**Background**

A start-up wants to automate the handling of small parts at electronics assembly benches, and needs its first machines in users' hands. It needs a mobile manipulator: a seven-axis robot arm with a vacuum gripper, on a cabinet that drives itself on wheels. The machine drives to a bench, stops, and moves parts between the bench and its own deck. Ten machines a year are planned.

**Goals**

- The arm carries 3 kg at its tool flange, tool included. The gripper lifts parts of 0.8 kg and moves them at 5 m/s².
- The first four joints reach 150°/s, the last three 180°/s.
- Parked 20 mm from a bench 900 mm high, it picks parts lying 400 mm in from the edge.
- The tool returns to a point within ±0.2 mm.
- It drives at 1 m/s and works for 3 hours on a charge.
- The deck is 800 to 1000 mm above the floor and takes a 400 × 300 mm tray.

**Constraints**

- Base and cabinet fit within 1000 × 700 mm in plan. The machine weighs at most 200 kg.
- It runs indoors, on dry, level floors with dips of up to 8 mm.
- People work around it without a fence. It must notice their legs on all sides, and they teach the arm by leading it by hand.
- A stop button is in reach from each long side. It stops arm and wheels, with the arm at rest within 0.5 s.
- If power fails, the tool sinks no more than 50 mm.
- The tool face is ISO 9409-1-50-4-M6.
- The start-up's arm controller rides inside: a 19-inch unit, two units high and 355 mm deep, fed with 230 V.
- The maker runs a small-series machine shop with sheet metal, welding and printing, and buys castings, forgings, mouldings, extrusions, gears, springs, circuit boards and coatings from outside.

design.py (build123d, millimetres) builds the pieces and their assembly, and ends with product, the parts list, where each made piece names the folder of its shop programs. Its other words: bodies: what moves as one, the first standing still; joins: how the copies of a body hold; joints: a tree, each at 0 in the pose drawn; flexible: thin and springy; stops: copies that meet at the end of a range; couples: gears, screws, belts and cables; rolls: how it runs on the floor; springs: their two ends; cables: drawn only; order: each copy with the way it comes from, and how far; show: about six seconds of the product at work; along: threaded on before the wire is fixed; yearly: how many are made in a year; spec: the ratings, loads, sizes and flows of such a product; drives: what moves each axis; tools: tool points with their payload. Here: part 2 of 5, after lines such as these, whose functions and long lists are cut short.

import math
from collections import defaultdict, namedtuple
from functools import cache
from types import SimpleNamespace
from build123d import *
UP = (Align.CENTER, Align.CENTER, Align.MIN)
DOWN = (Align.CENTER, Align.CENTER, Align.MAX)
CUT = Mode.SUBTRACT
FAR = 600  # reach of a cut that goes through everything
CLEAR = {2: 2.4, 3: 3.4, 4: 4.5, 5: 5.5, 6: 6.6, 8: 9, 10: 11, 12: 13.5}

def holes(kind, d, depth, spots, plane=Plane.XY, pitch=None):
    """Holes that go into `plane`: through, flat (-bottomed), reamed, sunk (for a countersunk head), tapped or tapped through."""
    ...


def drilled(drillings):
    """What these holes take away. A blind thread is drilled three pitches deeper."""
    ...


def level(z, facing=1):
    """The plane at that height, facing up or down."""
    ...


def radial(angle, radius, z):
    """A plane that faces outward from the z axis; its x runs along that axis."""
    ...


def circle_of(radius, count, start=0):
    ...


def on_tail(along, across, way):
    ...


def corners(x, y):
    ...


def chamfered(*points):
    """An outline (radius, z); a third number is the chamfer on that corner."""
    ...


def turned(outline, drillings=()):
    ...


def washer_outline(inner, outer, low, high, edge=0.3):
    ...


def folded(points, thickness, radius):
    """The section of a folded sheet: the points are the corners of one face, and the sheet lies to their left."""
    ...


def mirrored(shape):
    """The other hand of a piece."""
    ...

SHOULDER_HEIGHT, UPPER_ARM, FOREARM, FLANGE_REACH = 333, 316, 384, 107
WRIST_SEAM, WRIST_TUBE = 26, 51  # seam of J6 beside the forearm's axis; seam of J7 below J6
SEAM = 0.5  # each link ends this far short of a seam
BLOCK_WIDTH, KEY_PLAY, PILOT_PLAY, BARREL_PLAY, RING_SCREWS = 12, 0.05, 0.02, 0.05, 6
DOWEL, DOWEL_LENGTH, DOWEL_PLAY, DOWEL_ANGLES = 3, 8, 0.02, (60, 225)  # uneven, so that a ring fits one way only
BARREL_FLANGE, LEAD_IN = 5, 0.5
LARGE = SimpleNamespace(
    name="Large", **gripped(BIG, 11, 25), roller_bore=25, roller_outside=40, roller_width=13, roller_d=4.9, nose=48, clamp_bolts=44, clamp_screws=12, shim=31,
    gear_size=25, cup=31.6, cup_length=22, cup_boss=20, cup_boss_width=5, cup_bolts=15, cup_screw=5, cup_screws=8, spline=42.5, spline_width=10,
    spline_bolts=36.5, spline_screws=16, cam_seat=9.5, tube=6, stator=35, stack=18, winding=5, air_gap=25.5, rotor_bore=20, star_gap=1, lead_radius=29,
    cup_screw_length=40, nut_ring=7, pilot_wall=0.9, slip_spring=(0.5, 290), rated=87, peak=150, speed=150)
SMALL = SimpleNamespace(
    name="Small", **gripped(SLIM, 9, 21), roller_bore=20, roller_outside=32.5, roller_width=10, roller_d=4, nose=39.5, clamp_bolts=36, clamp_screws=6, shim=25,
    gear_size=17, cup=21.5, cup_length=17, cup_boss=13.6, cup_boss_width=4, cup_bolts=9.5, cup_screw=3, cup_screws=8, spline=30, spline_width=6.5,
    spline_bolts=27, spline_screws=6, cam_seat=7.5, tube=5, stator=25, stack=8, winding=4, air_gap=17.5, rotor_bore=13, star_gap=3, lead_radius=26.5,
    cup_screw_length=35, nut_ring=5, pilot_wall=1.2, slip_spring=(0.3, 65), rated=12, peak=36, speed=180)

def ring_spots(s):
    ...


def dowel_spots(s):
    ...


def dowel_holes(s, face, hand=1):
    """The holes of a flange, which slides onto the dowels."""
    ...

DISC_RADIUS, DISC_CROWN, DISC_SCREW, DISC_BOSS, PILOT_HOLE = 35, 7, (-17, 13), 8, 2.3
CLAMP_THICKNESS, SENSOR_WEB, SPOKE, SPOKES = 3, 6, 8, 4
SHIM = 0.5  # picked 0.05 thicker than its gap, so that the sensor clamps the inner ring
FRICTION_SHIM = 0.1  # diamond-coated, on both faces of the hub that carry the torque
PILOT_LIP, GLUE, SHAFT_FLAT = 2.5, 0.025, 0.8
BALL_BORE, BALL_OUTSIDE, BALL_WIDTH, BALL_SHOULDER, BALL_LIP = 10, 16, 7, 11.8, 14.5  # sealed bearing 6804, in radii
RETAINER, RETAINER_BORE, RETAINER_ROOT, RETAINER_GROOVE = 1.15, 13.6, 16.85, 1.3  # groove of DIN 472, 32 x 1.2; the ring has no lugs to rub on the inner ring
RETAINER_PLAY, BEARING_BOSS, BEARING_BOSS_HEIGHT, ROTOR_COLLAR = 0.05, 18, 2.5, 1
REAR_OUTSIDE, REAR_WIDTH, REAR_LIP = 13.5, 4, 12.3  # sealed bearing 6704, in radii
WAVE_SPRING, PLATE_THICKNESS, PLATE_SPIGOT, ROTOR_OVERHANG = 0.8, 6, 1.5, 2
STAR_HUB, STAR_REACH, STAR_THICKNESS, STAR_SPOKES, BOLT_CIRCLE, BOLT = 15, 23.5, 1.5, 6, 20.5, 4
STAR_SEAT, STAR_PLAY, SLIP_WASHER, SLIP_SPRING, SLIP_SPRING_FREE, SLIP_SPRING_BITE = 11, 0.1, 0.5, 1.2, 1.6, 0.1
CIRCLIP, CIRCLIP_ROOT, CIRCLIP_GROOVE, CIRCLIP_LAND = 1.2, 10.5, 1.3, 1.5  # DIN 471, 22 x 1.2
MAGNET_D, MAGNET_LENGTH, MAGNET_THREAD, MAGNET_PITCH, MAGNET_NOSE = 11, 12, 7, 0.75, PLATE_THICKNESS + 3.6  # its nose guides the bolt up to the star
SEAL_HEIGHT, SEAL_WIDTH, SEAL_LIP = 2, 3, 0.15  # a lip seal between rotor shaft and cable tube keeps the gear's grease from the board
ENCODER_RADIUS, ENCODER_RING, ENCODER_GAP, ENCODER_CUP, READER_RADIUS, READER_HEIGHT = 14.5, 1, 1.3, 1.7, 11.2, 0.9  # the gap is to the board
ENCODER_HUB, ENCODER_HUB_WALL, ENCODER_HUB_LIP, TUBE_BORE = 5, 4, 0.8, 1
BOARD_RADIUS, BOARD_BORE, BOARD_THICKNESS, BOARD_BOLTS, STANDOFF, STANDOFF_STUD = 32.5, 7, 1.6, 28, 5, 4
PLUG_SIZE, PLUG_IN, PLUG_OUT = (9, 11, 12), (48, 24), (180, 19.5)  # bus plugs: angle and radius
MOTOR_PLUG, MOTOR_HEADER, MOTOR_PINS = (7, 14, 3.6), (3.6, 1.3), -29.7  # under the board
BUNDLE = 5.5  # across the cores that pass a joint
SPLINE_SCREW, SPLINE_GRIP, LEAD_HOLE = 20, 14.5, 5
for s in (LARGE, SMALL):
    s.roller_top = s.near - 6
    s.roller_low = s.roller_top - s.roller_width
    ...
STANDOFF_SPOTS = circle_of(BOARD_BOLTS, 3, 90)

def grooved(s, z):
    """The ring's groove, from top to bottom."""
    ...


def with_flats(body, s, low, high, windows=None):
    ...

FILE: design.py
def motor_housing_outline(s):
    lip, rim, bore, seat_radius = s.motor_face + PILOT_LIP, s.spline + s.pilot_wall, s.stator + GLUE, BALL_OUTSIDE + 0.005
    groove = [(seat_radius, s.retainer_low), (RETAINER_ROOT, s.retainer_low), (RETAINER_ROOT, s.retainer_low + RETAINER_GROOVE), (seat_radius, s.retainer_low + RETAINER_GROOVE)]
    return chamfered((s.spline + PILOT_PLAY, lip, 0.3), (rim, lip), (rim, s.motor_face - 5), (s.motor_radius, s.motor_face - 8), (s.motor_radius, s.motor_end, 0.3),
                     (bore, s.motor_end, 0.3), (bore, s.stack_top), (s.winding_room, s.stack_top), (s.winding_room, s.boss_face), (seat_radius, s.boss_face, 0.3), *groove,
                     (seat_radius, s.front_bearing + BALL_WIDTH), (BALL_LIP, s.front_bearing + BALL_WIDTH), (BALL_LIP, s.motor_face), (s.spline + PILOT_PLAY, s.motor_face))


def motor_housing_holes(s):
    back = level(s.motor_end, -1)
    notch = holes("flat", LEAD_HOLE, s.stack_low - 1 - s.motor_end, [(-s.lead_radius, 0)], back) if s is SMALL else []  # takes the leads past the brake star
    return holes("tapped", 3, 6.5, s.spline_spots, level(s.motor_face)) + holes("tapped", 3, 9.5, [(x, -y) for x, y in s.plate_spots], back) + notch


def make_motor_housing(s):
    with BuildPart() as housing:
        add(turned(motor_housing_outline(s), motor_housing_holes(s)))
        with BuildSketch(Plane.XY.offset(s.boss_face)):  # a trough for the windings, round the bearing's boss
            Circle(s.winding_room)
            Circle(BEARING_BOSS, mode=CUT)
        extrude(amount=BEARING_BOSS_HEIGHT, mode=CUT)
    return housing.part


def rotor_shaft_outline(s):
    bore, top, end, cam, seal = s.tube + 0.5, s.shaft_top, s.shaft_end, s.cam_seat - GLUE, s.tube + SEAL_HEIGHT
    rotor, collar, journal, shoulder = s.rotor_bore - 0.015, s.rotor_bore + 1.5, BALL_BORE + 0.005, s.star_top + SLIP_WASHER
    rotor_top = s.stack_top + ROTOR_OVERHANG
    groove = [(STAR_SEAT, s.circlip_low + CIRCLIP_GROOVE), (CIRCLIP_ROOT, s.circlip_low + CIRCLIP_GROOVE), (CIRCLIP_ROOT, s.circlip_low), (STAR_SEAT, s.circlip_low)]
    return chamfered((bore, top, 0.3), (cam, top, 0.4), (cam, s.motor_face + 0.5), (journal, s.motor_face + 0.5, 0.2), (journal, s.front_bearing), (BALL_SHOULDER, s.front_bearing),
                     (BALL_SHOULDER, rotor_top + ROTOR_COLLAR), (collar, rotor_top + ROTOR_COLLAR), (collar, rotor_top), (rotor, rotor_top),
                     (rotor, shoulder, 0.4), (STAR_SEAT, shoulder), *groove, (STAR_SEAT, s.plate_face, 0.3), (journal, s.plate_face), (journal, end, 0.4),
                     (seal, end, 0.3), (seal, end + SEAL_WIDTH), (bore, end + SEAL_WIDTH))


def shaft_flats(s):
    """The flats that drive the wave generator and the brake's washers: distance from the axis, shoulder and open end."""
    return [(s.cam_seat - SHAFT_FLAT - GLUE, s.motor_face + 0.5, s.shaft_top), (STAR_SEAT - SHAFT_FLAT, s.star_top + SLIP_WASHER, s.plate_face)]


def make_rotor_shaft(s):
    with BuildPart() as shaft:
        add(turned(rotor_shaft_outline(s)))
        for flat, shoulder, end in shaft_flats(s):
            with Locations((flat, 0, (shoulder + end) / 2)):
                Box(2 * SHAFT_FLAT, 2 * flat, abs(end - shoulder), align=(Align.MIN, Align.CENTER, Align.CENTER), mode=CUT)
    return shaft.part


def flatted_bore(radius, flat):
    with BuildSketch() as bore:
        Circle(radius)
        split(bisect_by=Plane.YZ.offset(flat), keep=Keep.BOTTOM)
    return bore.sketch


def bearing_plate_outline(s):
    floor = s.plate_face - REAR_WIDTH - WAVE_SPRING
    return chamfered((REAR_OUTSIDE + 0.005, s.plate_face, 0.4), (s.stator, s.plate_face, 0.4), (s.stator, s.motor_end), (s.motor_radius, s.motor_end), (s.motor_radius, s.plate_back, 0.3),
                     (REAR_LIP, s.plate_back), (REAR_LIP, floor), (REAR_OUTSIDE + 0.005, floor))


def bearing_plate_holes(s):
    back, turn = level(s.plate_back, -1), lambda spots: [(x, -y) for x, y in spots]
    return (holes("through", CLEAR[3], PLATE_THICKNESS, turn(s.plate_spots), back) + holes("tapped through", 3, PLATE_THICKNESS, turn(STANDOFF_SPOTS), back)
            + holes("tapped through", MAGNET_THREAD, PLATE_THICKNESS, [(BOLT_CIRCLE, 0)], back, MAGNET_PITCH) + holes("through", LEAD_HOLE, PLATE_THICKNESS, [(-s.lead_radius, 0)], back))


def make_bearing_plate(s):
    return turned(bearing_plate_outline(s), bearing_plate_holes(s))


def make_cable_tube(s):
    """Bright drawn tube that lines the rotor shaft. The seal runs on it, and it carries the output's encoder."""
    return turned(chamfered((s.tube - TUBE_BORE, s.hub_top), (s.tube, s.hub_top, LEAD_IN), (s.tube, s.tube_end, LEAD_IN), (s.tube - TUBE_BORE, s.tube_end)))


def encoder_hub_outline(s):
    """Its lip stops on the tube's end, and covers that edge from the cores."""
    bore, mouth, pilot, rim = s.tube + 0.02, s.tube - TUBE_BORE, s.tube + ENCODER_HUB_WALL / 2 - GLUE, s.tube + ENCODER_HUB_WALL
    top, low = s.hub_face + ENCODER_RING, s.hub_face - ENCODER_HUB
    return chamfered((bore, top, 0.3), (pilot, top, 0.3), (pilot, s.hub_face), (rim, s.hub_face), (rim, low, 0.3), (mouth, low, 0.5), (mouth, s.tube_end), (bore, s.tube_end))


def encoder_screw_plane(s):
    return radial(90, s.tube + ENCODER_HUB_WALL, s.hub_face - ENCODER_HUB / 2 + 0.3)


def encoder_hub_holes(s):
    return holes("tapped through", 3, ENCODER_HUB_WALL + 0.5, [(0, 0)], encoder_screw_plane(s))


def make_encoder_hub(s):
    return turned(encoder_hub_outline(s), encoder_hub_holes(s))


def make_brake_washer():
    with BuildPart() as washer:
        with BuildSketch():
            Circle(STAR_HUB)
            add(flatted_bore(STAR_SEAT + STAR_PLAY, STAR_SEAT - SHAFT_FLAT + STAR_PLAY), mode=CUT)
        extrude(amount=SLIP_WASHER)
    return washer.part


def make_brake_star():
    with BuildPart() as star:
        with BuildSketch():
            Circle(STAR_HUB)
            with PolarLocations((STAR_HUB + STAR_REACH) / 2 - 1, STAR_SPOKES, start_angle=30):
                Rectangle(STAR_REACH - STAR_HUB + 1, 9)
            with PolarLocations(BOLT_CIRCLE - 0.5, STAR_SPOKES, start_angle=30):
                with Locations((0, 5.8), (0, -5.8)):
                    Circle(BOLT / 2 + 0.2, mode=CUT)
            with PolarLocations(STAR_HUB + 3, STAR_SPOKES, start_angle=30):
                SlotOverall(6, 2.5, mode=CUT)
            Circle(STAR_SEAT + STAR_PLAY, mode=CUT)
        extrude(amount=STAR_THICKNESS)
    return star.part


ADAPTER_TOP = SMALL.far + BARREL_FLANGE


def adapter_ring_outline():
    """Sets a small drive into a large tube, at J5."""
    return chamfered((SMALL.flat, ADAPTER_TOP, 0.3), (LARGE.ring, ADAPTER_TOP, 0.5), *grooved(LARGE, LARGE.groove), (LARGE.ring, LARGE.near, 0.5),
                     (SMALL.ring + BARREL_PLAY, LARGE.near, 0.5), (SMALL.ring + BARREL_PLAY, SMALL.far), (SMALL.flat, SMALL.far))


def adapter_ring_holes():
    return holes("through", CLEAR[3], BARREL_FLANGE, ring_spots(SMALL), level(ADAPTER_TOP)) + dowel_holes(SMALL, level(ADAPTER_TOP))


def make_adapter_ring():
    return with_flats(turned(adapter_ring_outline(), adapter_ring_holes()), LARGE, LARGE.near, ADAPTER_TOP)


BOARD_HOLES = [(0, 0, 2 * BOARD_BORE), (BOLT_CIRCLE, 0, MAGNET_D + 1), *[(x, -y, 3.2) for x, y in STANDOFF_SPOTS]]


def make_joint_board():
    with BuildPart() as board:
        with BuildSketch():
            Circle(BOARD_RADIUS)
            for x, y, d in BOARD_HOLES:
                with Locations((x, y)):
                    Circle(d / 2, mode=CUT)
        extrude(amount=BOARD_THICKNESS)
    return board.part


# bought parts of a drive
def ring_of(inner, outer, low, high):
    return turned([(inner, high), (outer, high), (outer, low), (inner, low)])


def make_roller_ring(s, outer):
    pitch, half, middle = (s.roller_bore + s.roller_outside) / 2 - 0.35, s.roller_d * 0.707, s.roller_low + s.roller_width / 2
    edge, rim = pitch + (0.25 if outer else -0.25), s.roller_outside if outer else s.roller_bore
    track = [(edge, middle + half), (edge + half, middle), (edge, middle - half)]
    return turned(chamfered((rim, s.roller_low, 0.6), (rim, s.roller_top, 0.6), (edge, s.roller_top), *track, (edge, s.roller_low)))


def make_ball_ring(outer, outside, width, parting):
    edge, rim = parting + (0.05 if outer else -0.05), outside if outer else BALL_BORE
    track = [(edge, width / 2 + 1), (edge + 1, width / 2), (edge, width / 2 - 1)]
    return turned(chamfered((rim, 0, 0.3), (rim, width, 0.3), (edge, width), *track, (edge, 0)))


def make_circular_spline(s):
    return turned(washer_outline(s.cup + 0.25, s.spline, s.motor_face, s.spline_top, 0.4), holes("through", CLEAR[3], s.spline_width, s.spline_spots, level(s.spline_top)))


def make_flexspline(s):
    bore, floor, under, wall = s.tube + 0.75, s.cup_face - 2.5, s.cup_face - s.cup_boss_width, 0.8
    return turned(chamfered((bore, s.cup_face), (s.cup_boss, s.cup_face, 0.3), (s.cup_boss, floor), (s.cup, floor, 2), (s.cup, s.motor_face + 0.5), (s.cup - wall, s.motor_face + 0.5),
                            (s.cup - wall, floor - wall, 1.5), (s.cup_boss, floor - wall), (s.cup_boss, under), (bore, under)),
                  holes("through", CLEAR[s.cup_screw], s.cup_boss_width, s.cup_spots, level(s.cup_face)))


def make_wave_generator(s):
    top, low, race = s.shaft_top, s.motor_face + 0.5, 0.82 * s.cup
    with BuildPart() as plug:
        add(turned([(0, top), (race - 2, top), (race - 2, top - 3), (race + 2, top - 3), (race + 2, top), (s.cup - 1, top), (s.cup - 1, low), (0, low)]))
        extrude(flatted_bore(s.cam_seat, s.cam_seat - SHAFT_FLAT), FAR, both=True, mode=CUT)
        with Locations((0, 0, top - 3)):
            with PolarLocations(race, 19):
                Cylinder(1.7, 2.5, align=UP)  # its balls
    return plug.part


def make_stator(s):
    with BuildPart() as stack:
        add(ring_of(s.air_gap, s.stator, s.stack_low, s.stack_top))
        with Locations((0, 0, s.stack_low)):
            with PolarLocations(s.air_gap, 18):
                Box(2.4, 1.2, s.stack, align=UP, mode=CUT)
    return stack.part


def make_windings(s):
    with BuildPart() as coils:
        for low in (s.stack_top, s.stack_low - s.winding):
            add(ring_of(s.air_gap + 1.3, s.stator - 2, low, low + s.winding))
        with Locations((0, 0, s.stack_top + s.winding), (0, 0, s.stack_low - s.winding)):
            with PolarLocations((s.air_gap + s.stator) / 2, 18, start_angle=10):
                Box(s.stator - s.air_gap, 1, 1.5 * s.winding, mode=CUT)
    return coils.part


def make_rotor(s):
    with BuildPart() as rotor:
        add(ring_of(s.rotor_bore, s.air_gap - 0.6, s.stack_low - ROTOR_OVERHANG, s.stack_top + ROTOR_OVERHANG))
        with Locations((0, 0, s.stack_low + s.stack / 2)):
            with PolarLocations(s.air_gap - 0.6, 20):
                Box(4, 0.5, s.stack + 2 * ROTOR_OVERHANG, mode=CUT)
    return rotor.part


def make_gauges(s):
    """Foil with a strain gauge on each spoke."""
    with BuildPart() as foil:
        with BuildSketch(Plane.XY.offset(s.web)):
            Circle(s.hub_radius - 1)
            Rectangle(2 * s.recess - 5, SPOKE - 3)
            Rectangle(SPOKE - 3, 2 * s.recess - 5)
            Circle(s.cup_bolts + s.cup_screw + 1, mode=CUT)
        extrude(amount=0.5)
    return foil.part


def make_brake_magnet():
    with BuildPart() as magnet:
        add(turned([(BOLT / 2 + 0.05, MAGNET_NOSE), (MAGNET_THREAD / 2, MAGNET_NOSE), (MAGNET_THREAD / 2, 0), (MAGNET_D / 2, 0), (MAGNET_D / 2, -MAGNET_LENGTH),
                    (0, -MAGNET_LENGTH), (0, -4), (BOLT / 2 + 0.05, -4)]))
        with Locations(*[(0, side * MAGNET_D / 2, -MAGNET_LENGTH) for side in (-1, 1)]):
            Box(MAGNET_D, 2, 8, mode=CUT)  # spanner flats
    return magnet.part


def make_brake_bolt():
    """Drawn as the magnet holds it; without power its spring drives it 2.5 mm on, between the spokes."""
    return turned(chamfered((0, MAGNET_NOSE + 0.3), (BOLT / 2, MAGNET_NOSE + 0.3, 0.5), (BOLT / 2, -3.5), (0, -3.5)))


def make_shim(s):
    return ring_of(s.roller_bore + 0.05, s.shim, s.roller_top, s.roller_top + SHIM)


def make_friction_shim(s):
    """One lies between cup and hub, and one between hub and sensor."""
    inner, outer, high = s.cup_bolts - s.cup_screw - 0.5, s.cup_boss - 0.1, FRICTION_SHIM
    return turned([(inner, high), (outer, high), (outer, 0), (inner, 0)], holes("through", CLEAR[s.cup_screw], high, s.cup_spots, level(high)))


def make_wave_spring():
    return ring_of(REAR_LIP - 0.5, REAR_OUTSIDE - 0.2, 0, WAVE_SPRING)


def make_retaining_ring():
    gap = 7
    with BuildPart() as ring:
        with BuildSketch():
            Circle(RETAINER_ROOT)
            Circle(RETAINER_BORE, mode=CUT)
            Rectangle(2 * RETAINER_ROOT, gap, align=(Align.MIN, Align.CENTER), mode=CUT)
        extrude(amount=RETAINER)
    return ring.part


def make_brake_spring(s):
    strip, inner, high = s.slip_spring[0], STAR_SEAT + 0.25, SLIP_SPRING + 2 * SLIP_SPRING_BITE
    with BuildPart() as spring:
        for k in range(7):
            with BuildSketch(Plane.XZ.rotated((0, 0, 7.5 * k))):
                with Locations((inner, (high - strip) * math.sin(math.radians(15 * k)) ** 2 - SLIP_SPRING_BITE)):
                    Rectangle(STAR_HUB - inner, strip, align=Align.MIN)
        loft()
        for plane in (Plane.XZ, Plane.XZ.rotated((0, 0, 45)), Plane.XZ.rotated((0, 0, 135))):
            mirror(about=plane)
    return spring.part


def make_circlip():
    back, lug, gap, eye = 2.8, 4.2, 3.6, 2
    with BuildPart() as clip:
        with BuildSketch():
            with Locations((-0.2 * back, 0)):
                Circle(CIRCLIP_ROOT + 0.8 * back)
            Rectangle(2 * CIRCLIP_ROOT, gap + 4 * eye, align=(Align.MIN, Align.CENTER))
            Circle(CIRCLIP_ROOT + lug, mode=Mode.INTERSECT)
            Circle(CIRCLIP_ROOT, mode=CUT)
            Rectangle(2 * CIRCLIP_ROOT, gap, align=(Align.MIN, Align.CENTER), mode=CUT)
            with Locations(*[(CIRCLIP_ROOT + 1.6, side * (gap / 2 + eye)) for side in (-1, 1)]):
                Circle(eye / 2, mode=CUT)
        extrude(amount=CIRCLIP)
    return clip.part


def make_shaft_seal(s):
    """Its lip points at the grease, and is drawn into the tube."""
    rim, lip = s.tube + SEAL_HEIGHT + 0.04, s.tube - SEAL_LIP
    return turned(chamfered((s.tube + 0.5, 0), (rim, 0), (rim, SEAL_WIDTH, 0.3), (rim - 0.7, SEAL_WIDTH), (rim - 0.7, 0.8), (s.tube + 0.9, 0.8), (s.tube + 0.5, SEAL_WIDTH - 0.4), (lip, SEAL_WIDTH - 0.9)))


def make_cable_grip(s):
    """It holds the cores to the output, so that they twist along the tube and nowhere else."""
    r = s.tube - TUBE_BORE
    return turned(chamfered((BUNDLE / 2, 1.5, 0.4), (r + 1.5, 1.5, 0.4), (r + 1.5, 0), (r + 0.04, 0), (r + 0.04, -8, 0.4), (BUNDLE / 2, -8, 0.4)))


def make_rotor_encoder_ring():
    """The ring on its steel cup, whose floor lies on the shaft's end at z = 0."""
    face = ENCODER_GAP + 0.5 + ENCODER_CUP - STANDOFF
    return turned(chamfered((BALL_BORE + 0.03, ENCODER_CUP, 0.3), (BALL_BORE + 1, ENCODER_CUP), (BALL_BORE + 1, 0), (ENCODER_RADIUS, 0), (ENCODER_RADIUS, face),
                            (BOARD_BORE, face), (BOARD_BORE, 0), (BALL_BORE + 0.03, 0)))


def make_output_encoder_ring(s):
    return ring_of(s.tube + ENCODER_HUB_WALL / 2, ENCODER_RADIUS, s.hub_face, s.hub_face + ENCODER_RING)


def make_standoff():
    with BuildPart() as post:
        with BuildSketch():
            RegularPolygon(2.5, 6, major_radius=False)
        extrude(amount=STANDOFF)
        Cylinder(1.5, STANDOFF_STUD, align=DOWN)
        with Locations((0, 0, STANDOFF)):
            Hole(1.5, STANDOFF - 0.8)
    return post.part


def make_bus_plug():
    with BuildPart() as plug:
        Box(*PLUG_SIZE, align=UP)
        with Locations((0, 0, 6)):
            Box(PLUG_SIZE[0] + 1, PLUG_SIZE[1] + 1, 0.6, mode=CUT)
            Box(PLUG_SIZE[0] - 1, PLUG_SIZE[1] - 1, 0.6)
        with Locations((0, PLUG_SIZE[1] / 2, 4)):
            Box(3, 1.6, 6, align=UP)  # key and latch
    return plug.part


def make_motor_plug():
    """Its header stands on z = 0, and the plug reaches over the switches beside it."""
    (length, width, height), (header, neck) = MOTOR_PLUG, MOTOR_HEADER
    with BuildPart() as plug:
        Box(header, width, neck, align=UP)
        with Locations((-header / 2, 0, neck)):
            Box(length, width, height - neck, align=(Align.MIN, Align.CENTER, Align.MIN))
        chamfer(edges().filter_by(Axis.Z).group_by(Axis.X)[-1].sort_by(Axis.Y)[-1], 1.5)  # key
    return plug.part


# ---------------------------------------------------------------- link 7, in its own frame
# Tool flange ISO 9409-1-50-4-M6
TOOL_FACE, TOOL_RADIUS, TOOL_RECESS, TOOL_BOLTS, TOOL_PIN = FLANGE_REACH, 31.5, 15.75, 25, 6
TOOL_RECESS_DEPTH = 6.5  # takes a tool's spigot of the standard's 6 mm
COLLAR_RADIUS, COLLAR_END, COLLAR_ROOM, COLLAR_FLOOR, COLLAR_SCREW_SEAT = 43.5, 100, 32, 92, 97
GRIP_ANGLE, GRIP_SCREWS, GRIP_WIDTH, GRIP_SPAN, GRIP_ROOT, GRIP_TONGUE = 45, (78, 89), 34, (58, 96), 54, 70
GRIP_HEAD, GRIP_BUTTON, GRIP_BUTTON_SPOT, GRIP_LEAD = (64, 48, 40), 14, (92, 72), (83.5, -9)
GRIP_PLAY, GRIP_HEAD_SCREW = 0.25, (62, 0)
TOOL_SOCKET_ANGLE, TOOL_SOCKET_Z, TOOL_SOCKET_SINK = 135, 85, 1.3
TOOL_SOCKET, TOOL_SOCKET_FLANGE, TOOL_SOCKET_SCREWS = (8, 5, 9, 12), (20, 1.5), corners(4.5, 6)
TOOL_SPOTS = circle_of(TOOL_BOLTS, 4, 45)


def tool_flange_outline():
    top, pilot, ring, floor = WRIST_TUBE + SEAM, SMALL.ring + BARREL_PLAY, WRIST_TUBE + SMALL.far, TOOL_FACE - TOOL_RECESS_DEPTH
    return chamfered((TOOL_RECESS, TOOL_FACE, 0.5), (TOOL_RADIUS, TOOL_FACE, 0.5), (TOOL_RADIUS, COLLAR_END), (COLLAR_RADIUS, COLLAR_END, 1), (COLLAR_RADIUS, top, 0.5),
                     (pilot, top, 0.5), (pilot, ring), (COLLAR_ROOM, ring), (COLLAR_ROOM, COLLAR_FLOOR), (10, COLLAR_FLOOR), (10, floor), (TOOL_RECESS, floor))


def tool_flange_holes():
    socket = radial(TOOL_SOCKET_ANGLE, COLLAR_RADIUS, TOOL_SOCKET_Z)
    seat_face = socket.offset(-TOOL_SOCKET_SINK)
    return (holes("tapped", 6, 10, TOOL_SPOTS, level(TOOL_FACE)) + holes("reamed", TOOL_PIN, 7, [(0, TOOL_BOLTS)], level(TOOL_FACE))
            + holes("flat", 6, COLLAR_END - COLLAR_SCREW_SEAT, ring_spots(SMALL), level(COLLAR_END))
            + holes("through", CLEAR[3], COLLAR_SCREW_SEAT - WRIST_TUBE - SMALL.far, ring_spots(SMALL), level(COLLAR_SCREW_SEAT))
            + holes("tapped", 4, 8, [(z, 0) for z in GRIP_SCREWS], radial(GRIP_ANGLE, COLLAR_RADIUS, 0))
            + holes("through", 3.4, COLLAR_RADIUS - COLLAR_ROOM + 3, [GRIP_LEAD], radial(GRIP_ANGLE, COLLAR_RADIUS, 0))
            + holes("flat", TOOL_SOCKET_FLANGE[0] + 0.5, TOOL_SOCKET_SINK, [(0, 0)], socket) + holes("through", TOOL_SOCKET[0] + 0.1, COLLAR_RADIUS - COLLAR_ROOM, [(0, 0)], seat_face)
            + holes("tapped", 2, 5.5, TOOL_SOCKET_SCREWS, seat_face)
            + holes("reamed", DOWEL + DOWEL_PLAY, BARREL_FLANGE, [(x, -y) for x, y in dowel_spots(SMALL)], level(WRIST_TUBE + SMALL.far, -1)))


def make_tool_flange():
    return turned(tool_flange_outline(), tool_flange_holes())


def make_dowel_pin(d, length):
    return turned(chamfered((0, length), (d / 2, length, d / 10), (d / 2, 0, d / 10), (0, 0)))


def make_tool_socket():
    with BuildPart() as socket:
        Cylinder(TOOL_SOCKET_FLANGE[0] / 2, TOOL_SOCKET_FLANGE[1], align=UP)
        with Locations(*TOOL_SOCKET_SCREWS):
            Hole(CLEAR[2] / 2)
        add(make_socket(*TOOL_SOCKET))
    return socket.part


def make_guiding_grip():
    low, high = GRIP_SPAN
    with BuildPart() as root:
        with BuildSketch(Plane.YZ.offset(30)):
            with Locations((0, (low + high) / 2)):
                RectangleRounded(GRIP_WIDTH, high - low, 6)
        extrude(amount=GRIP_ROOT - 30)
        with BuildSketch(Plane.YZ.offset(GRIP_ROOT)):
            with Locations((0, (low + high) / 2)):
                RectangleRounded(GRIP_WIDTH - 6, high - low - 4, 4)
        extrude(amount=GRIP_TONGUE - GRIP_ROOT)
        Cylinder(COLLAR_RADIUS + 0.02, TOOL_FACE, align=UP, mode=CUT)
        with Locations(*[radial(0, GRIP_TONGUE, z).location for z in GRIP_SCREWS]):
            CounterBoreHole(CLEAR[4] / 2, 4, GRIP_TONGUE - COLLAR_RADIUS - 5)
        add(drilled(holes("through", 3.4, GRIP_TONGUE, [GRIP_LEAD], radial(0, GRIP_TONGUE, 0)) + holes("flat", PILOT_HOLE, 9, [GRIP_HEAD_SCREW], level(low + 2, -1))), mode=CUT)
    return root.part


def make_grip_head():
    (length, width, height), (low, high) = GRIP_HEAD, GRIP_SPAN
    with BuildPart() as head:
        with Locations((GRIP_ROOT + length / 2, 0, (low + high) / 2)):
            Box(length, width, height)
        fillet(edges().filter_by(Axis.Z), 9)
        fillet(faces().sort_by(Axis.Z)[-1].edges(), 7)
        with BuildSketch(Plane.YZ.offset(GRIP_ROOT)):
            with Locations((0, (low + high + GRIP_PLAY) / 2)):
                RectangleRounded(GRIP_WIDTH - 6 + 2 * GRIP_PLAY, high - low - 4 + GRIP_PLAY, 4)
        extrude(amount=length - 8, mode=CUT)
        add(drilled(holes("through", 3.2, 4, [GRIP_HEAD_SCREW], level((low + high - height) / 2, -1))), mode=CUT)
        with Locations(Location((GRIP_BUTTON_SPOT[0], 0, GRIP_BUTTON_SPOT[1]), (90, 0, 0))):
            Cylinder(GRIP_BUTTON / 2 - 0.9, 2 * width, mode=CUT)
    return head.part


# ---------------------------------------------------------------- vacuum gripper; z runs from the tool flange to the cup
ADAPTER_RADIUS, ADAPTER_THICKNESS, ADAPTER_GRIP = 35, 10, 3.5
BODY_TOP, BODY_SPLIT, BODY_LOW, BODY_FLAT, BODY_LOBE, BODY_CUT, BODY_EDGE, BODY_WALL = 16, 32, 88, 54, 76, 62, 11, 3
LOBES = [GRIP_ANGLE + 120 * k for k in range(3)]
BODY_POSTS, POST_SEAT = circle_of(31, 3), 33
PORT_RADIUS, PORT_HEIGHT, PORT_SPIGOT, PORT_BOLTS = 26, 9, (10, 7), circle_of(23, 4, 15)
PORT_THREAD, PORT_PITCH = 13.16, 1.337  # G1/4
STEM_HEIGHT, CUP_HEIGHT, CUP_RADIUS = 8, 23, 16.5
CUP_FACE = BODY_LOW + PORT_HEIGHT + STEM_HEIGHT + CUP_HEIGHT
INSIDE_REACH, INSIDE_SIZE, INSIDE_SCREWS = 45, 24, 7  # pump and control stand in two of the lobes
PUMP, CONTROL, BARB_Z, EXHAUST = (40, 20), (50, 0), 35, 7
HOSE_BORE, HOSE_WALL, HOSE_BEND, BARB, BARB_LENGTH, AIR_BORE = 4, 1, 16, 4.4, 9, 3
SEAL_RING, CUP_NECK, CUP_STEM, CUP_BEAD = 1.5, 7.5, 3.5, 4.2
LEAD_SPOT, LEAD_SLEEVE, NECK_HOLE = on_tail(50, 0, LOBES[1]), (6, 8, 14), (155, 3.5)  # sleeve: hole, outside, height; hole in the neck: angle, diameter


def gripper_adapter_outline():
    return chamfered((10, ADAPTER_THICKNESS, 0.3), (ADAPTER_RADIUS, ADAPTER_THICKNESS, 0.5), (ADAPTER_RADIUS, 0, 0.5), (TOOL_RECESS - 0.02, 0), (TOOL_RECESS - 0.02, -3, 0.5), (10, -3, 0.3))


def gripper_adapter_holes():
    top = level(ADAPTER_THICKNESS)
    return (holes("flat", 11, ADAPTER_THICKNESS - ADAPTER_GRIP, TOOL_SPOTS, top) + holes("through", CLEAR[6], ADAPTER_GRIP, TOOL_SPOTS, level(ADAPTER_GRIP))
            + holes("tapped through", 4, ADAPTER_THICKNESS, BODY_POSTS, top) + holes("through", TOOL_PIN + 0.1, ADAPTER_THICKNESS, [(0, TOOL_BOLTS)], top))


def make_gripper_adapter():
    return turned(gripper_adapter_outline(), gripper_adapter_holes())


@cache
def gripper_skin(wall=0.0):
    with BuildPart() as body:
        with BuildSketch(Plane.XY.offset(BODY_TOP + wall)):
            RegularPolygon(BODY_FLAT - wall, 3, major_radius=False, rotation=LOBES[0])
            RegularPolygon(BODY_LOBE - wall, 3, major_radius=False, rotation=LOBES[0] + 60, mode=Mode.INTERSECT)
            fillet(vertices(), 16 - wall)
        extrude(amount=BODY_LOW - BODY_TOP - 2 * wall)
        fillet(edges().filter_by(Plane.XY), BODY_EDGE - wall)
    return body.part


def less_bumpers(wall):
    with BuildPart() as body:
        add(gripper_skin(wall))
        for lobe in LOBES:
            split(bisect_by=radial(lobe, BODY_CUT - wall, 0), keep=Keep.BOTTOM)
    return body.part


@cache
def gripper_case():
    with BuildPart() as case:
        add(less_bumpers(0))
        add(less_bumpers(BODY_WALL), mode=CUT)
        with Locations((0, 0, ADAPTER_THICKNESS)):
            Cone(ADAPTER_RADIUS + 0.5, ADAPTER_RADIUS + 6, BODY_TOP - ADAPTER_THICKNESS, align=UP)
        with Locations(*[(x, y, BODY_TOP + 1) for x, y in BODY_POSTS]):
            Cylinder(6, BODY_LOW - BODY_TOP - 2, align=UP)
        Cylinder(22, 2 * BODY_TOP, align=UP, mode=CUT)
        floor = level(BODY_LOW)
        add(drilled(holes("flat", 8, BODY_LOW - POST_SEAT - 2, BODY_POSTS, floor) + holes("through", CLEAR[4], BODY_LOW, BODY_POSTS, floor)), mode=CUT)
        add(drilled(holes("through", CLEAR[4], BODY_WALL, PORT_BOLTS, floor) + holes("through", 2 * PORT_SPIGOT[0] + 0.4, BODY_WALL, [(0, 0)], floor)
                    + holes("through", CLEAR[3], BODY_WALL, inside_spots(), floor) + holes("through", EXHAUST + 0.5, BODY_WALL, [on_tail(INSIDE_REACH, 0, LOBES[0])], floor)
                    + holes("through", LEAD_SLEEVE[0], BODY_WALL + 2, [LEAD_SPOT], level(BODY_TOP + BODY_WALL + 1))
                    + holes("through", NECK_HOLE[1], ADAPTER_RADIUS - 14, [(0, 0)], radial(NECK_HOLE[0], ADAPTER_RADIUS + 6, (ADAPTER_THICKNESS + BODY_TOP) / 2))), mode=CUT)
    return case.part


def inside_spots():
    return [on_tail(INSIDE_REACH, side * INSIDE_SCREWS, lobe) for lobe in LOBES[:2] for side in (-1, 1)]


def gripper_part(keep):
    with BuildPart() as part:
        add(gripper_case())
        split(bisect_by=Plane.XY.offset(BODY_SPLIT), keep=keep)
    return part.part


def make_gripper_lid():
    return gripper_part(Keep.BOTTOM)


def make_gripper_housing():
    return gripper_part(Keep.TOP)


def make_gripper_bumper():
    with BuildPart() as bumper:
        add(gripper_skin())
        add(gripper_skin(BODY_WALL + 1), mode=CUT)
        split(bisect_by=radial(LOBES[0], BODY_CUT, 0))
    return bumper.part


def port_plate_outline():
    spigot, deep = PORT_SPIGOT
    return chamfered((0, PORT_HEIGHT), (PORT_RADIUS, PORT_HEIGHT, 0.5), (PORT_RADIUS, 0, 0.3), (spigot, 0), (spigot, -deep, 0.5), (0, -deep))


def port_plate_holes():
    return holes("tapped through", PORT_THREAD, PORT_HEIGHT + PORT_SPIGOT[1], [(0, 0)], level(PORT_HEIGHT), PORT_PITCH) + holes("tapped through", 4, PORT_HEIGHT, PORT_BOLTS, level(PORT_HEIGHT))


def make_port_plate():
    return turned(port_plate_outline(), port_plate_holes())


def make_nipple(stem):
    """G1/4 nipple on its captive sealing ring; the stem is an outline above the hexagon."""
    with BuildPart() as nipple:
        with BuildSketch(Plane.XY.offset(SEAL_RING)):
            RegularPolygon(8.5, 6, major_radius=False)
        extrude(amount=STEM_HEIGHT - SEAL_RING)
        Cylinder(8.4, SEAL_RING, align=UP)
        Cylinder(PORT_THREAD / 2, 7, align=DOWN)
        add(turned([(r, STEM_HEIGHT + z) for r, z in [(0, 0), *stem, (0, stem[-1][1])]]))
        Hole(AIR_BORE / 2)
    return nipple.part


def barbed():
    ridges = [point for z in (2, 5.5) for point in ((HOSE_BORE / 2, z), (BARB / 2, z))]
    return [(HOSE_BORE / 2, 0), *ridges, (HOSE_BORE / 2 - 0.1, BARB_LENGTH)]


def beaded():
    return [(CUP_STEM, 0), (CUP_STEM, CUP_NECK), (CUP_BEAD, CUP_NECK), (CUP_BEAD, CUP_NECK + 0.5), (CUP_STEM - 0.5, CUP_NECK + 2.5)]


def make_hose():
    high, low = BODY_LOW - BODY_WALL - BARB_Z, BODY_LOW - PORT_SPIGOT[1] - STEM_HEIGHT
    with BuildPart() as hose:
        with BuildLine(Plane.XZ):
            FilletPolyline((0, low), (0, high), (INSIDE_REACH - INSIDE_SIZE / 2, high), radius=HOSE_BEND)
        with BuildSketch(Plane.XY.offset(low)):
            Circle(HOSE_BORE / 2 + HOSE_WALL)
            Circle(HOSE_BORE / 2, mode=CUT)
        sweep()
    return hose.part


def make_suction_cup():
    r, h = CUP_RADIUS, CUP_HEIGHT
    neck = CUP_STEM - 0.2  # it stretches over the stem, and so seals
    return turned([(neck, 0), (7.5, 0), (7.5, 6), (r, 13), (r, 14.5), (10.5, 19), (14, h - 0.8), (14, h), (12.5, h), (8.5, 19), (14.5, 13.7), (6, CUP_NECK), (neck, CUP_NECK)])


def make_lead_sleeve():
    hole, outside, height = LEAD_SLEEVE
    return turned(chamfered((2.05, height), (outside / 2 - 0.8, height), (outside / 2, height - 4), (outside / 2, 0), (hole / 2, 0), (hole / 2, -BODY_WALL),
                            (outside / 2, -BODY_WALL), (hole / 2, -BODY_WALL - 2), (2.05, -BODY_WALL - 2)))


def make_gripper_unit(height, motor):
    """Pump or control, standing on two tapped holes."""
    with BuildPart() as unit:
        Box(INSIDE_SIZE, INSIDE_SIZE, height, align=UP)
        fillet(edges().filter_by(Axis.Z), 3)
        if motor:
            Cylinder(INSIDE_SIZE / 2 - 1.5, height + motor, align=UP)
            with Locations(Location((-INSIDE_SIZE / 2, 0, BARB_Z), (0, -90, 0))):
                add(turned([(0, 0), *barbed(), (0, BARB_LENGTH)]))
                Cylinder(AIR_BORE / 2, INSIDE_SIZE + 1, mode=CUT)
            Cylinder(EXHAUST / 2, BODY_WALL, align=DOWN)  # it blows out through the housing's floor
            with Locations((0, 0, BARB_Z + 2)):
                Cylinder(2, BARB_Z + 2 + BODY_WALL, align=DOWN, mode=CUT)
        with Locations((0, INSIDE_SCREWS), (0, -INSIDE_SCREWS)):
            Cylinder(1.5, 6, align=UP, mode=CUT)
    return unit.part


# ---------------------------------------------------------------- wheeled base, in the product's frame; its front is at -x
WHEEL_RADIUS, WHEEL_WIDTH, AXLE_X, TRACK = 62.5, 32, 38, 445
CASTER_X, CASTER_Y, CASTER_TRAIL, CASTER_HEAD = 308, 203, 38, 17
CASTER_TURNS = (180, 180, 90, 215)  # the way each wheel trails, in the order of corners()
CHASSIS_Z, CHASSIS_THICKNESS, CHASSIS_X, CHASSIS_Y = 160, 5, 434, 242
CHASSIS_TOP = CHASSIS_Z + CHASSIS_THICKNESS
TRAY_LENGTH, TRAY_Y, TRAY_Z, STEEL = 188, 195, 32, 4
MOTOR_FACE, MOTOR_RADIUS, MOTOR_PILOT, MOTOR_BOLTS, MOTOR_SHAFT = 192, 26, 16, circle_of(21, 4, 45), 7.5
# Each drive wheel rides on a swing arm. Its spring presses it down with 290 N, over a travel of 11 mm each way
SWING, SWING_SHEET, SWING_SPAN, SWING_INSIDE, SWING_CHEEK, SWING_LOW, SWING_TOP = 5, 5, (6, 188), 100, 108, 34, 105
PIVOT_X, STOP_X, PIN, PIN_PLAY, SLOT_PLAY, BUSH_D, BUSH_FLANGE, BUSH_LENGTH, LUG_PLAY = 168, 128, 12, 0.03, 0.4, 14, (20, 1), 9, 0.5
SPRING_AT, SPRING_WIRE, SPRING_D, SPRING_COILS, SPRING_FREE, SEAT_FLANGE, SEAT_HEIGHT = (68, 165), 4, 34, 6, 72, 2, 8
SWING_OUTSIDE, SPRING_FITTED = MOTOR_FACE + SWING_SHEET, CHASSIS_Z - SWING_TOP - 2 * SEAT_FLANGE
LUG_FACES = SWING_INSIDE - BUSH_FLANGE[1] - LUG_PLAY - SWING_SHEET, SWING_OUTSIDE + BUSH_FLANGE[1] + LUG_PLAY + SWING_SHEET
PIN_LENGTH = LUG_FACES[1] - LUG_FACES[0] + 0.3

MOUNT_X, MOUNT_Y, MOUNT_Z, BASE_POST, BASE_RAIL, TUBE_WALL, PAD, PAD_THICKNESS = 270, 188, 352, 40, 30, 2, 38, 12
FRAME_TOP = MOUNT_Z - PAD_THICKNESS
RIVET_HOLE, RIVET_HEAD = 6, 1  # the covers rest on the heads of rivet nuts
RAIL_FACE = FRAME_TOP - RIVET_HEAD
SIDE_RAIL, SIDE_RAIL_SPAN, SKIRT_SCREWS, SKIRT_SCREW_Z = (20, 40), (-290, 295), (-220, 30, 280), 219
BRACKET_Y, BRACKET_BACKS, BRACKET_Z, BRACKET_MIDDLE, BRACKET_SCREWS, SONAR_X, SONAR_Z = 98, (345, 390), 50, 115, corners(72, 22), 362, (68, 94)
SCANNER_AT, SCANNER_RADIUS, SCANNER_BACK, SCANNER_SPAN, SCANNER_SCREWS = (380, 232), 47, 50, (146, 218, 315), [(-26, 105), (26, 105)]
# The scanners' windows look through a slit, over ledges and corner covers and under cladding and light strips; the skirts' walls stand behind their axes.
SCAN_SLIT = (182, 212)
CORNER_PLATE, SCANNER_LEAD, SCANNER_LEAD_HOLE = (70, 130, 4), (0, 75), 16
SWITCH_PLATE, PANEL_HOLE, PANEL_SPOTS = (72, 48, 4), 22.3, [(-19, 30), (19, 30)]
SWITCH_STANDS = {(1, -1): (39, 0), (-1, 1): (27, 56)}  # the switches stand in that slit, this far aside and out from a scanner's place
PORT_SCREWS, PORT_CABLE_SPOT, PORT_CABLE_HOLE = [(391, -228), (419, -200)], (359, -154), 12  # the charging port hangs behind the rear corner cover
CORNER_MAGNET, CORNER_PEGS, CORNER_PEG_HOLE, MAGNET = (416, -222), [(404, -234), (426, -210)], 6, (10, 3)  # a corner cover lifts off by hand
BATTERY_X, BATTERY, BOX_SHEET, BOX_FLANGE, BOX_LIP = -96, (170, 280, 140), 2, 30, 25
BATTERY_WELL, MOTOR_CABLE_SPOT, END_CABLE_SPOT, CHASSIS_CABLE_HOLE, BONDING_SPOT = (196, 356), (38, 0), (-368, 0), 30, (-240, -160)
BOX_SCREWS = [(BATTERY_X + x, y) for x, y in corners(60, BATTERY[1] / 2 + 20)]
COVER_SIZE, COVER_Z, COVER_SHEET, COVER_DRAFT, COVER_CORNER, COVER_EDGE = (872, 580), 216, 3, 3, 45, 14
COVER_SCREWS, RECESS, RECESS_X, WINDOW_CORNER = corners(150, MOUNT_Y), (34, 110), MOUNT_X, 5
SKIRT_SHEET, SKIRT_Y, SKIRT_LEDGE, SKIRT_TOP, SKIRT_ARCH, SKIRT_LOW = 3, 287, (174, 178), 229, 148, 58
SKIRT_WALL = MOUNT_Y + BASE_POST / 2 + SIDE_RAIL[0] + RIVET_HEAD
SKIRT_SPAN, SKIRT_WALL_SPAN, APRON_SPAN, ARCH_RADIUS = (-332, 393), (-294, 345), (-157, 193), 62
END_SKIRT_Y, END_SKIRT_BACK, END_SKIRT_SPAN, END_SKIRT_CORNER = 122, 386, (48, 157), 20
# bought electronics on the chassis: (x, y, turn, length, width, height)
BASE_UNITS = {"Motor controller": (110, -105, 0, 130, 100, 35), "Safety controller": (110, 105, 0, 130, 100, 95), "Regulated supply": (150, 0, 0, 130, 70, 60),
              "Base computer": (334, -55, 90, 110, 95, 50), "Router": (332, 85, 90, 100, 90, 28), "Interface module": (-223, -75, 90, 120, 60, 25),
              "Relay block": (-223, 80, 90, 110, 60, 55), "Main breakers": (-343, -82, 90, 90, 70, 75), "Loudspeaker": (-343, 72, 90, 70, 70, 35),
              "Charging relay": (222, -105, 90, 60, 40, 40)}
EAR, EAR_THICKNESS, WASHER, TERMINAL = 8, 2, 1.6, 0.8
BONDING_PAD, BONDING_PAD_SPOT = (40, 25, 0.5), (BONDING_SPOT[0] + 30, BONDING_SPOT[1] + 20)  # takes static charge off the top cover
CAMERA, CHARGING_PADS, CHARGING_PORT, LIGHT_STRIP = (104, 24, 25), (100, 20, 6), (54, 22, 25), (620, 12, 4)
STRIP_SCREWS = [(x - SKIRT_SCREWS[1], 0) for x in SKIRT_SCREWS]


def both_ends(spots):
    return [*spots, *[(-x, -y) for x, y in spots]]


def ear_spots(x, y, turn, length, *_):
    return [tuple((Pos(x, y) * Rot(0, 0, turn) * Pos(side * (length / 2 + EAR), 0)).position)[:2] for side in (-1, 1)]


def corner_frame(sx, sy):
    """The outer face of the upright plate across that corner; z faces outward and y up."""
    out = Vector(sx, sy).normalized()
    return Plane(Vector(sx * SCANNER_AT[0], sy * SCANNER_AT[1], CHASSIS_TOP) - out * SCANNER_BACK, x_dir=(-out.Y, out.X, 0), z_dir=out)


def switch_frame(corner):
    aside, out = SWITCH_STANDS[corner]
    return corner_frame(*corner).location * Pos(aside, 0, out)


def chassis_holes():
    spots = [spot for unit in BASE_UNITS.values() for spot in ear_spots(*unit)] + PORT_SCREWS + [BONDING_SPOT]
    return holes("tapped through", 4, CHASSIS_THICKNESS, spots, level(CHASSIS_TOP))


def make_chassis_plate(tapped=True):
    with BuildPart() as plate:
        with BuildSketch(Plane.XY.offset(CHASSIS_Z)):
            RectangleRounded(2 * CHASSIS_X, 2 * CHASSIS_Y, 12)
            for side in (-1, 1):  # the scanners hang in these corners
                with Locations(Pos(side * SCANNER_AT[0], side * SCANNER_AT[1]) * Rot(0, 0, 45)):
                    Rectangle(2 * SCANNER_BACK - 1, 8 * SCANNER_BACK, mode=CUT)
            with Locations((BATTERY_X, 0)):
                RectangleRounded(*BATTERY_WELL, 8, mode=CUT)
            with Locations(MOTOR_CABLE_SPOT, END_CABLE_SPOT):
                Circle(CHASSIS_CABLE_HOLE / 2, mode=CUT)
            with Locations(PORT_CABLE_SPOT):
                Circle(PORT_CABLE_HOLE / 2, mode=CUT)
            with Locations(*both_ends(CORNER_PEGS)):
                Circle(CORNER_PEG_HOLE / 2, mode=CUT)
            with Locations(*[(SPRING_AT[0], side * SPRING_AT[1]) for side in (-1, 1)]):
                Circle(CLEAR[5] / 2, mode=CUT)
            with Locations(*corners(CASTER_X, CASTER_Y)):
                Circle(CLEAR[12] / 2, mode=CUT)
            with Locations(*corners(MOUNT_X, MOUNT_Y)):
                Circle(4, mode=CUT)  # vents the welded posts
        extrude(amount=CHASSIS_THICKNESS)
        if tapped:
            add(drilled(chassis_holes()), mode=CUT)
    return plate.part


def tray_holes():
    return holes("tapped through", 4, STEEL, BOX_SCREWS, level(TRAY_Z + STEEL))


def make_battery_tray(tapped=True):
    section = folded([(-TRAY_Y, CHASSIS_Z), (-TRAY_Y, TRAY_Z), (TRAY_Y, TRAY_Z), (TRAY_Y, CHASSIS_Z)], STEEL, STEEL)
    with BuildPart() as tray:
        extrude(Plane.YZ.offset(BATTERY_X) * section, TRAY_LENGTH / 2, both=True)
        if tapped:
            add(drilled(tray_holes()), mode=CUT)
    return tray.part


def swing_holes(hand=1):
    face = Plane((0, SWING_OUTSIDE, WHEEL_RADIUS), x_dir=(hand, 0, 0), z_dir=(0, 1, 0))
    return (holes("reamed", BUSH_D, SWING_OUTSIDE - SWING_INSIDE + 1, [(PIVOT_X, 0)], face)
            + holes("through", CLEAR[5], SWING_SHEET, [(AXLE_X + x, y) for x, y in MOTOR_BOLTS], face))


def make_swing_arm_right(reamed=True):
    (front, back), inner, under = SWING_SPAN, SWING_INSIDE + SWING_SHEET, SWING_TOP - SWING_SHEET
    section = folded([(inner, SWING_LOW), (inner, under), (MOTOR_FACE, under), (MOTOR_FACE, SWING_LOW)], SWING_SHEET, SWING_SHEET)
    inward, travel = on_tail(PIVOT_X - STOP_X, 0, SWING)
    slot = 2 * (travel - math.sqrt(SLOT_PLAY ** 2 - (PIVOT_X - STOP_X - inward) ** 2))
    with BuildPart() as swing:
        extrude(Plane.YZ.offset(front) * section, back - front, dir=(1, 0, 0))
        with Locations((front, SWING_INSIDE, SWING_LOW)):  # the motor passes here
            Box(SWING_CHEEK - front, 2 * SWING_SHEET, FAR, align=(Align.MIN,) * 3, mode=CUT)
        fillet(edges().filter_by(Axis.Y).group_by(Axis.Z)[0], 10)
        with BuildSketch(Plane.XZ):
            with Locations((AXLE_X, WHEEL_RADIUS)):
                Circle(MOTOR_PILOT + 0.15)
            with Locations((STOP_X, WHEEL_RADIUS)):  # the ends of this slot are its stops
                SlotCenterToCenter(slot, PIN + 2 * SLOT_PLAY, rotation=90)
        extrude(amount=FAR, both=True, mode=CUT)
        add(drilled(holes("through", CLEAR[5], SWING_SHEET, [SPRING_AT], level(SWING_TOP)) + swing_holes() * reamed), mode=CUT)
    return swing.part


def make_swing_arm_left(reamed=True):
    return mirrored(make_swing_arm_right(reamed))


def lug_holes():
    return holes("reamed", PIN + PIN_PLAY, SWING_SHEET + 1, [(PIVOT_X, WHEEL_RADIUS), (STOP_X, WHEEL_RADIUS)], level(SWING_SHEET))


def make_pivot_lug(reamed=True):
    low = WHEEL_RADIUS - 16
    with BuildPart() as lug:
        with BuildSketch():
            Polygon((STOP_X - 16, low), (PIVOT_X + 16, low), (PIVOT_X + 26, CHASSIS_Z), (STOP_X - 26, CHASSIS_Z), align=None)
            fillet(vertices().group_by(Axis.Y)[0], 12)
        extrude(amount=SWING_SHEET)
        if reamed:
            add(drilled(lug_holes()), mode=CUT)
    return lug.part


def pivot_pin_holes():
    return holes("tapped", 6, 13, [(0, 0)], level(PIN_LENGTH)) + holes("tapped", 6, 13, [(0, 0)], level(0, -1))


def make_pivot_pin():
    """Ground bar, h9."""
    return turned(chamfered((0, PIN_LENGTH), (PIN / 2, PIN_LENGTH, LEAD_IN), (PIN / 2, 0, LEAD_IN), (0, 0)), pivot_pin_holes())


def spring_seat_outline():
    spigot, rim = SPRING_D / 2 - SPRING_WIRE - 0.5, SPRING_D / 2 + 1
    return chamfered((0, SEAT_HEIGHT), (spigot, SEAT_HEIGHT, 1), (spigot, SEAT_FLANGE), (rim, SEAT_FLANGE, 0.3), (rim, 0, 0.3), (0, 0))


def spring_seat_holes():
    return holes("tapped through", 5, SEAT_HEIGHT, [(0, 0)], level(SEAT_HEIGHT))


def make_spring_seat():
    return turned(spring_seat_outline(), spring_seat_holes())


def make_wheel_spring():
    return ring_of(SPRING_D / 2 - SPRING_WIRE, SPRING_D / 2, 0, SPRING_FITTED)


BRACKET_FACE = Plane((-CHASSIS_X, 0, BRACKET_MIDDLE), x_dir=(0, -1, 0), z_dir=(-1, 0, 0))
CAMERA_WINDOW, CAMERA_SCREWS, PAD_SCREWS = (70, 18), [(-45, 18), (45, 18)], [(-40, -24), (40, -24)]


def end_bracket_holes():
    return holes("tapped through", 4, STEEL, BRACKET_SCREWS + PAD_SCREWS, BRACKET_FACE)


def bracket_body(back):
    section = folded([(-back, BRACKET_Y), (-CHASSIS_X, BRACKET_Y), (-CHASSIS_X, -BRACKET_Y), (-back, -BRACKET_Y)], STEEL, STEEL)
    return extrude(Plane.XY.offset(BRACKET_Z) * section, CHASSIS_Z - BRACKET_Z, dir=(0, 0, 1))


def make_end_bracket(tapped=True):
    with BuildPart() as bracket:
        add(bracket_body(BRACKET_BACKS[0]))
        with BuildSketch(Plane.XZ):
            with Locations(*[(-SONAR_X, z) for z in SONAR_Z]):
                Circle(6.15)
        extrude(amount=FAR, both=True, mode=CUT)
        with BuildSketch(BRACKET_FACE):
            with Locations((0, CAMERA_SCREWS[0][1])):
                RectangleRounded(*CAMERA_WINDOW, 4)
            with Locations(*CAMERA_SCREWS):
                Circle(CLEAR[4] / 2)
            with Locations((0, PAD_SCREWS[0][1])):
                Circle(6)
        extrude(amount=-STEEL, mode=CUT)
        if tapped:
            add(drilled(end_bracket_holes()), mode=CUT)
    return bracket.part


def rear_bracket_holes():
    return holes("tapped through", 4, STEEL, BRACKET_SCREWS, BRACKET_FACE)


def make_rear_bracket(tapped=True):
    with BuildPart() as bracket:
        add(bracket_body(BRACKET_BACKS[1]))
        if tapped:
            add(drilled(rear_bracket_holes()), mode=CUT)
    return bracket.part


def square_tube(width, height, length, drillings=()):
    """Stock tube along x from 0."""
    with BuildPart() as tube:
        with BuildSketch(Plane.YZ):
            RectangleRounded(width, height, 1.5 * TUBE_WALL)
            RectangleRounded(width - 2 * TUBE_WALL, height - 2 * TUBE_WALL, TUBE_WALL / 2, mode=CUT)
        extrude(amount=length)
        for hole in drilled(drillings):
            add(hole, mode=CUT)
    return tube.part


LONG_RAIL, CROSS_RAIL = 2 * MOUNT_X - BASE_POST, 2 * MOUNT_Y - BASE_POST
RAIL_TOP = level(BASE_RAIL / 2)
RECESS_SCREWS, RAIL_CABLE_HOLE = (-46, 46), 16
# width, height, length and holes of the frame's tubes
TUBES = {"Base post": (BASE_POST, BASE_POST, FRAME_TOP - CHASSIS_TOP, []),
         "Base long rail": (BASE_RAIL, BASE_RAIL, LONG_RAIL, holes("through", RIVET_HOLE, TUBE_WALL, [(LONG_RAIL / 2 + x, 0) for x, y in COVER_SCREWS[:2]], RAIL_TOP)
                            + holes("through", 4, TUBE_WALL, [(LONG_RAIL / 2, 0)], RAIL_TOP)),
         "Base cross rail": (BASE_RAIL, BASE_RAIL, CROSS_RAIL, holes("through", RIVET_HOLE, TUBE_WALL, [(CROSS_RAIL / 2 + y, 0) for y in RECESS_SCREWS], RAIL_TOP)
                             + holes("through", RAIL_CABLE_HOLE, BASE_RAIL, [(CROSS_RAIL / 2, 0)], RAIL_TOP)),
         "Base side rail": (*SIDE_RAIL, SIDE_RAIL_SPAN[1] - SIDE_RAIL_SPAN[0],
                            holes("through", RIVET_HOLE, TUBE_WALL, [(x - SIDE_RAIL_SPAN[0], 0) for x in SKIRT_SCREWS], Plane.XZ.offset(SIDE_RAIL[0] / 2)))}


def make_base_tube(name):
    return square_tube(*TUBES[name])


def mount_pad_holes():
    return holes("tapped through", 10, PAD_THICKNESS, [(0, 0)], level(PAD_THICKNESS))


def make_mount_pad(tapped=True):
    with BuildPart() as pad:
        with BuildSketch():
            RectangleRounded(PAD, PAD, 3)
        extrude(amount=PAD_THICKNESS)
        if tapped:
            add(drilled(mount_pad_holes()), mode=CUT)
    return pad.part


def upright_plate(size, *openings):
    """A plate that stands across a corner; each opening is a diameter and its spots."""
    width, height, thickness = size
    with BuildPart() as plate:
        with BuildSketch():
            Rectangle(width, height, align=(Align.CENTER, Align.MIN))
            fillet(vertices().group_by(Axis.Y)[-1], 6)
            for d, spots in openings:
                with Locations(*spots):
                    Circle(d / 2, mode=CUT)
        extrude(amount=-thickness)
    return plate.part


def make_corner_plate():
    return upright_plate(CORNER_PLATE, (SCANNER_LEAD_HOLE, [SCANNER_LEAD]), (CLEAR[5], SCANNER_SCREWS))


def make_switch_plate():
    return upright_plate(SWITCH_PLATE, (PANEL_HOLE, PANEL_SPOTS))


@cache
def cover_body(wall=0.0):
    """The top cover's outside, or the tool that it is formed over."""
    with BuildPart() as body:
        with BuildSketch(Plane.XY.offset(COVER_Z)):
            RectangleRounded(COVER_SIZE[0] - 2 * wall, COVER_SIZE[1] - 2 * wall, COVER_CORNER - wall)
        extrude(amount=FRAME_TOP + COVER_SHEET - wall - COVER_Z, taper=COVER_DRAFT)
        fillet(faces().sort_by(Axis.Z)[-1].edges(), COVER_EDGE - wall)
    return body.part


def cover_windows():
    with BuildSketch() as windows:
        with Locations(*corners(MOUNT_X, MOUNT_Y)):
            RectangleRounded(PAD + 10, PAD + 10, WINDOW_CORNER)
        with Locations((RECESS_X, 0)):
            RectangleRounded(RECESS[0] + 4, RECESS[1] + 4, WINDOW_CORNER)
    return windows.sketch


def cover_holes():
    return holes("through", 5, COVER_SHEET, COVER_SCREWS, level(FRAME_TOP + COVER_SHEET))


def make_top_cover():
    with BuildPart() as cover:
        add(cover_body())
        add(cover_body(COVER_SHEET), mode=CUT)
        extrude(Plane.XY.offset(FRAME_TOP - 1) * cover_windows(), 2 * COVER_SHEET, mode=CUT)
        add(drilled(cover_holes()), mode=CUT)
    return cover.part


def make_side_skirt():
    (left, right), (wall_left, wall_right), (apron_left, apron_right) = SKIRT_SPAN, SKIRT_WALL_SPAN, APRON_SPAN
    outer, inner = Vector(0, -SKIRT_Y, SKIRT_LEDGE[0]), Vector(0, -SKIRT_WALL, SKIRT_LEDGE[1])
    section = folded([(-SKIRT_Y, SKIRT_LOW), (outer.Y, outer.Z), (inner.Y, inner.Z), (-SKIRT_WALL, SKIRT_TOP)], SKIRT_SHEET, SKIRT_SHEET + 1)
    ledge, run = Plane(outer, x_dir=(1, 0, 0), z_dir=Vector(1, 0, 0).cross(inner - outer)), (inner - outer).length
    with BuildPart() as skirt:
        extrude(Plane.YZ.offset(left) * section, right - left, dir=(1, 0, 0))
        with BuildSketch(ledge):  # the ledge narrows toward the corners
            for end, wall_end in ((left, wall_left), (right, wall_right)):
                Polygon((end, 6), (wall_end, run - 9), (wall_end, 2 * run), (end, 2 * run), align=None)
        extrude(amount=SKIRT_TOP - SKIRT_LEDGE[0], both=True, mode=CUT)
        with BuildSketch(Plane.XZ.offset(SKIRT_Y - 1)):  # arches over the casters
            for end, foot, lean in ((left, apron_left, -10), (right, apron_right, 10)):
                with BuildSketch():
                    Polygon((end, SKIRT_LOW), (foot, SKIRT_LOW), (foot + lean, SKIRT_ARCH), (end, SKIRT_ARCH), align=None)
                    fillet(vertices().sort_by_distance((foot + lean, SKIRT_ARCH))[0], ARCH_RADIUS)
        extrude(amount=2 * SKIRT_SHEET, mode=CUT)
        add(drilled(holes("through", 5, SKIRT_SHEET, [(x, SKIRT_SCREW_Z) for x in SKIRT_SCREWS], Plane.XZ.offset(SKIRT_WALL + SKIRT_SHEET))), mode=CUT)
    return skirt.part


def make_end_skirt():
    low, high = END_SKIRT_SPAN
    section = folded([(-END_SKIRT_BACK, -END_SKIRT_Y), (-CHASSIS_X, -END_SKIRT_Y), (-CHASSIS_X, END_SKIRT_Y), (-END_SKIRT_BACK, END_SKIRT_Y)], SKIRT_SHEET, END_SKIRT_CORNER)
    ledge = folded([(-CHASSIS_X, high), (-CHASSIS_X, SKIRT_LEDGE[0]), (-END_SKIRT_BACK, SKIRT_LEDGE[0])], SKIRT_SHEET, SKIRT_SHEET + 1)
    with BuildPart() as skirt:
        extrude(Plane.XY.offset(low) * section, high - low, dir=(0, 0, 1))
        extrude(Plane.XZ * ledge, END_SKIRT_Y - END_SKIRT_CORNER - 2, both=True)
        with BuildSketch(BRACKET_FACE):
            with Locations((0, CAMERA_SCREWS[0][1])):
                RectangleRounded(CAMERA_WINDOW[0] + 34, CAMERA_WINDOW[1], 4)
            with Locations((0, PAD_SCREWS[0][1])):
                RectangleRounded(104, 24, 4)
            with Locations(*BRACKET_SCREWS):
                Circle(2.5)
        extrude(amount=SKIRT_SHEET, mode=CUT)
    return skirt.part


CORNER_COVER, CORNER_COVER_Z, CORNER_COVER_RIM, CORNER_PEG = ((397, 440), (-286, -132)), (148, SKIRT_LEDGE[0] + SKIRT_SHEET), 9, 3
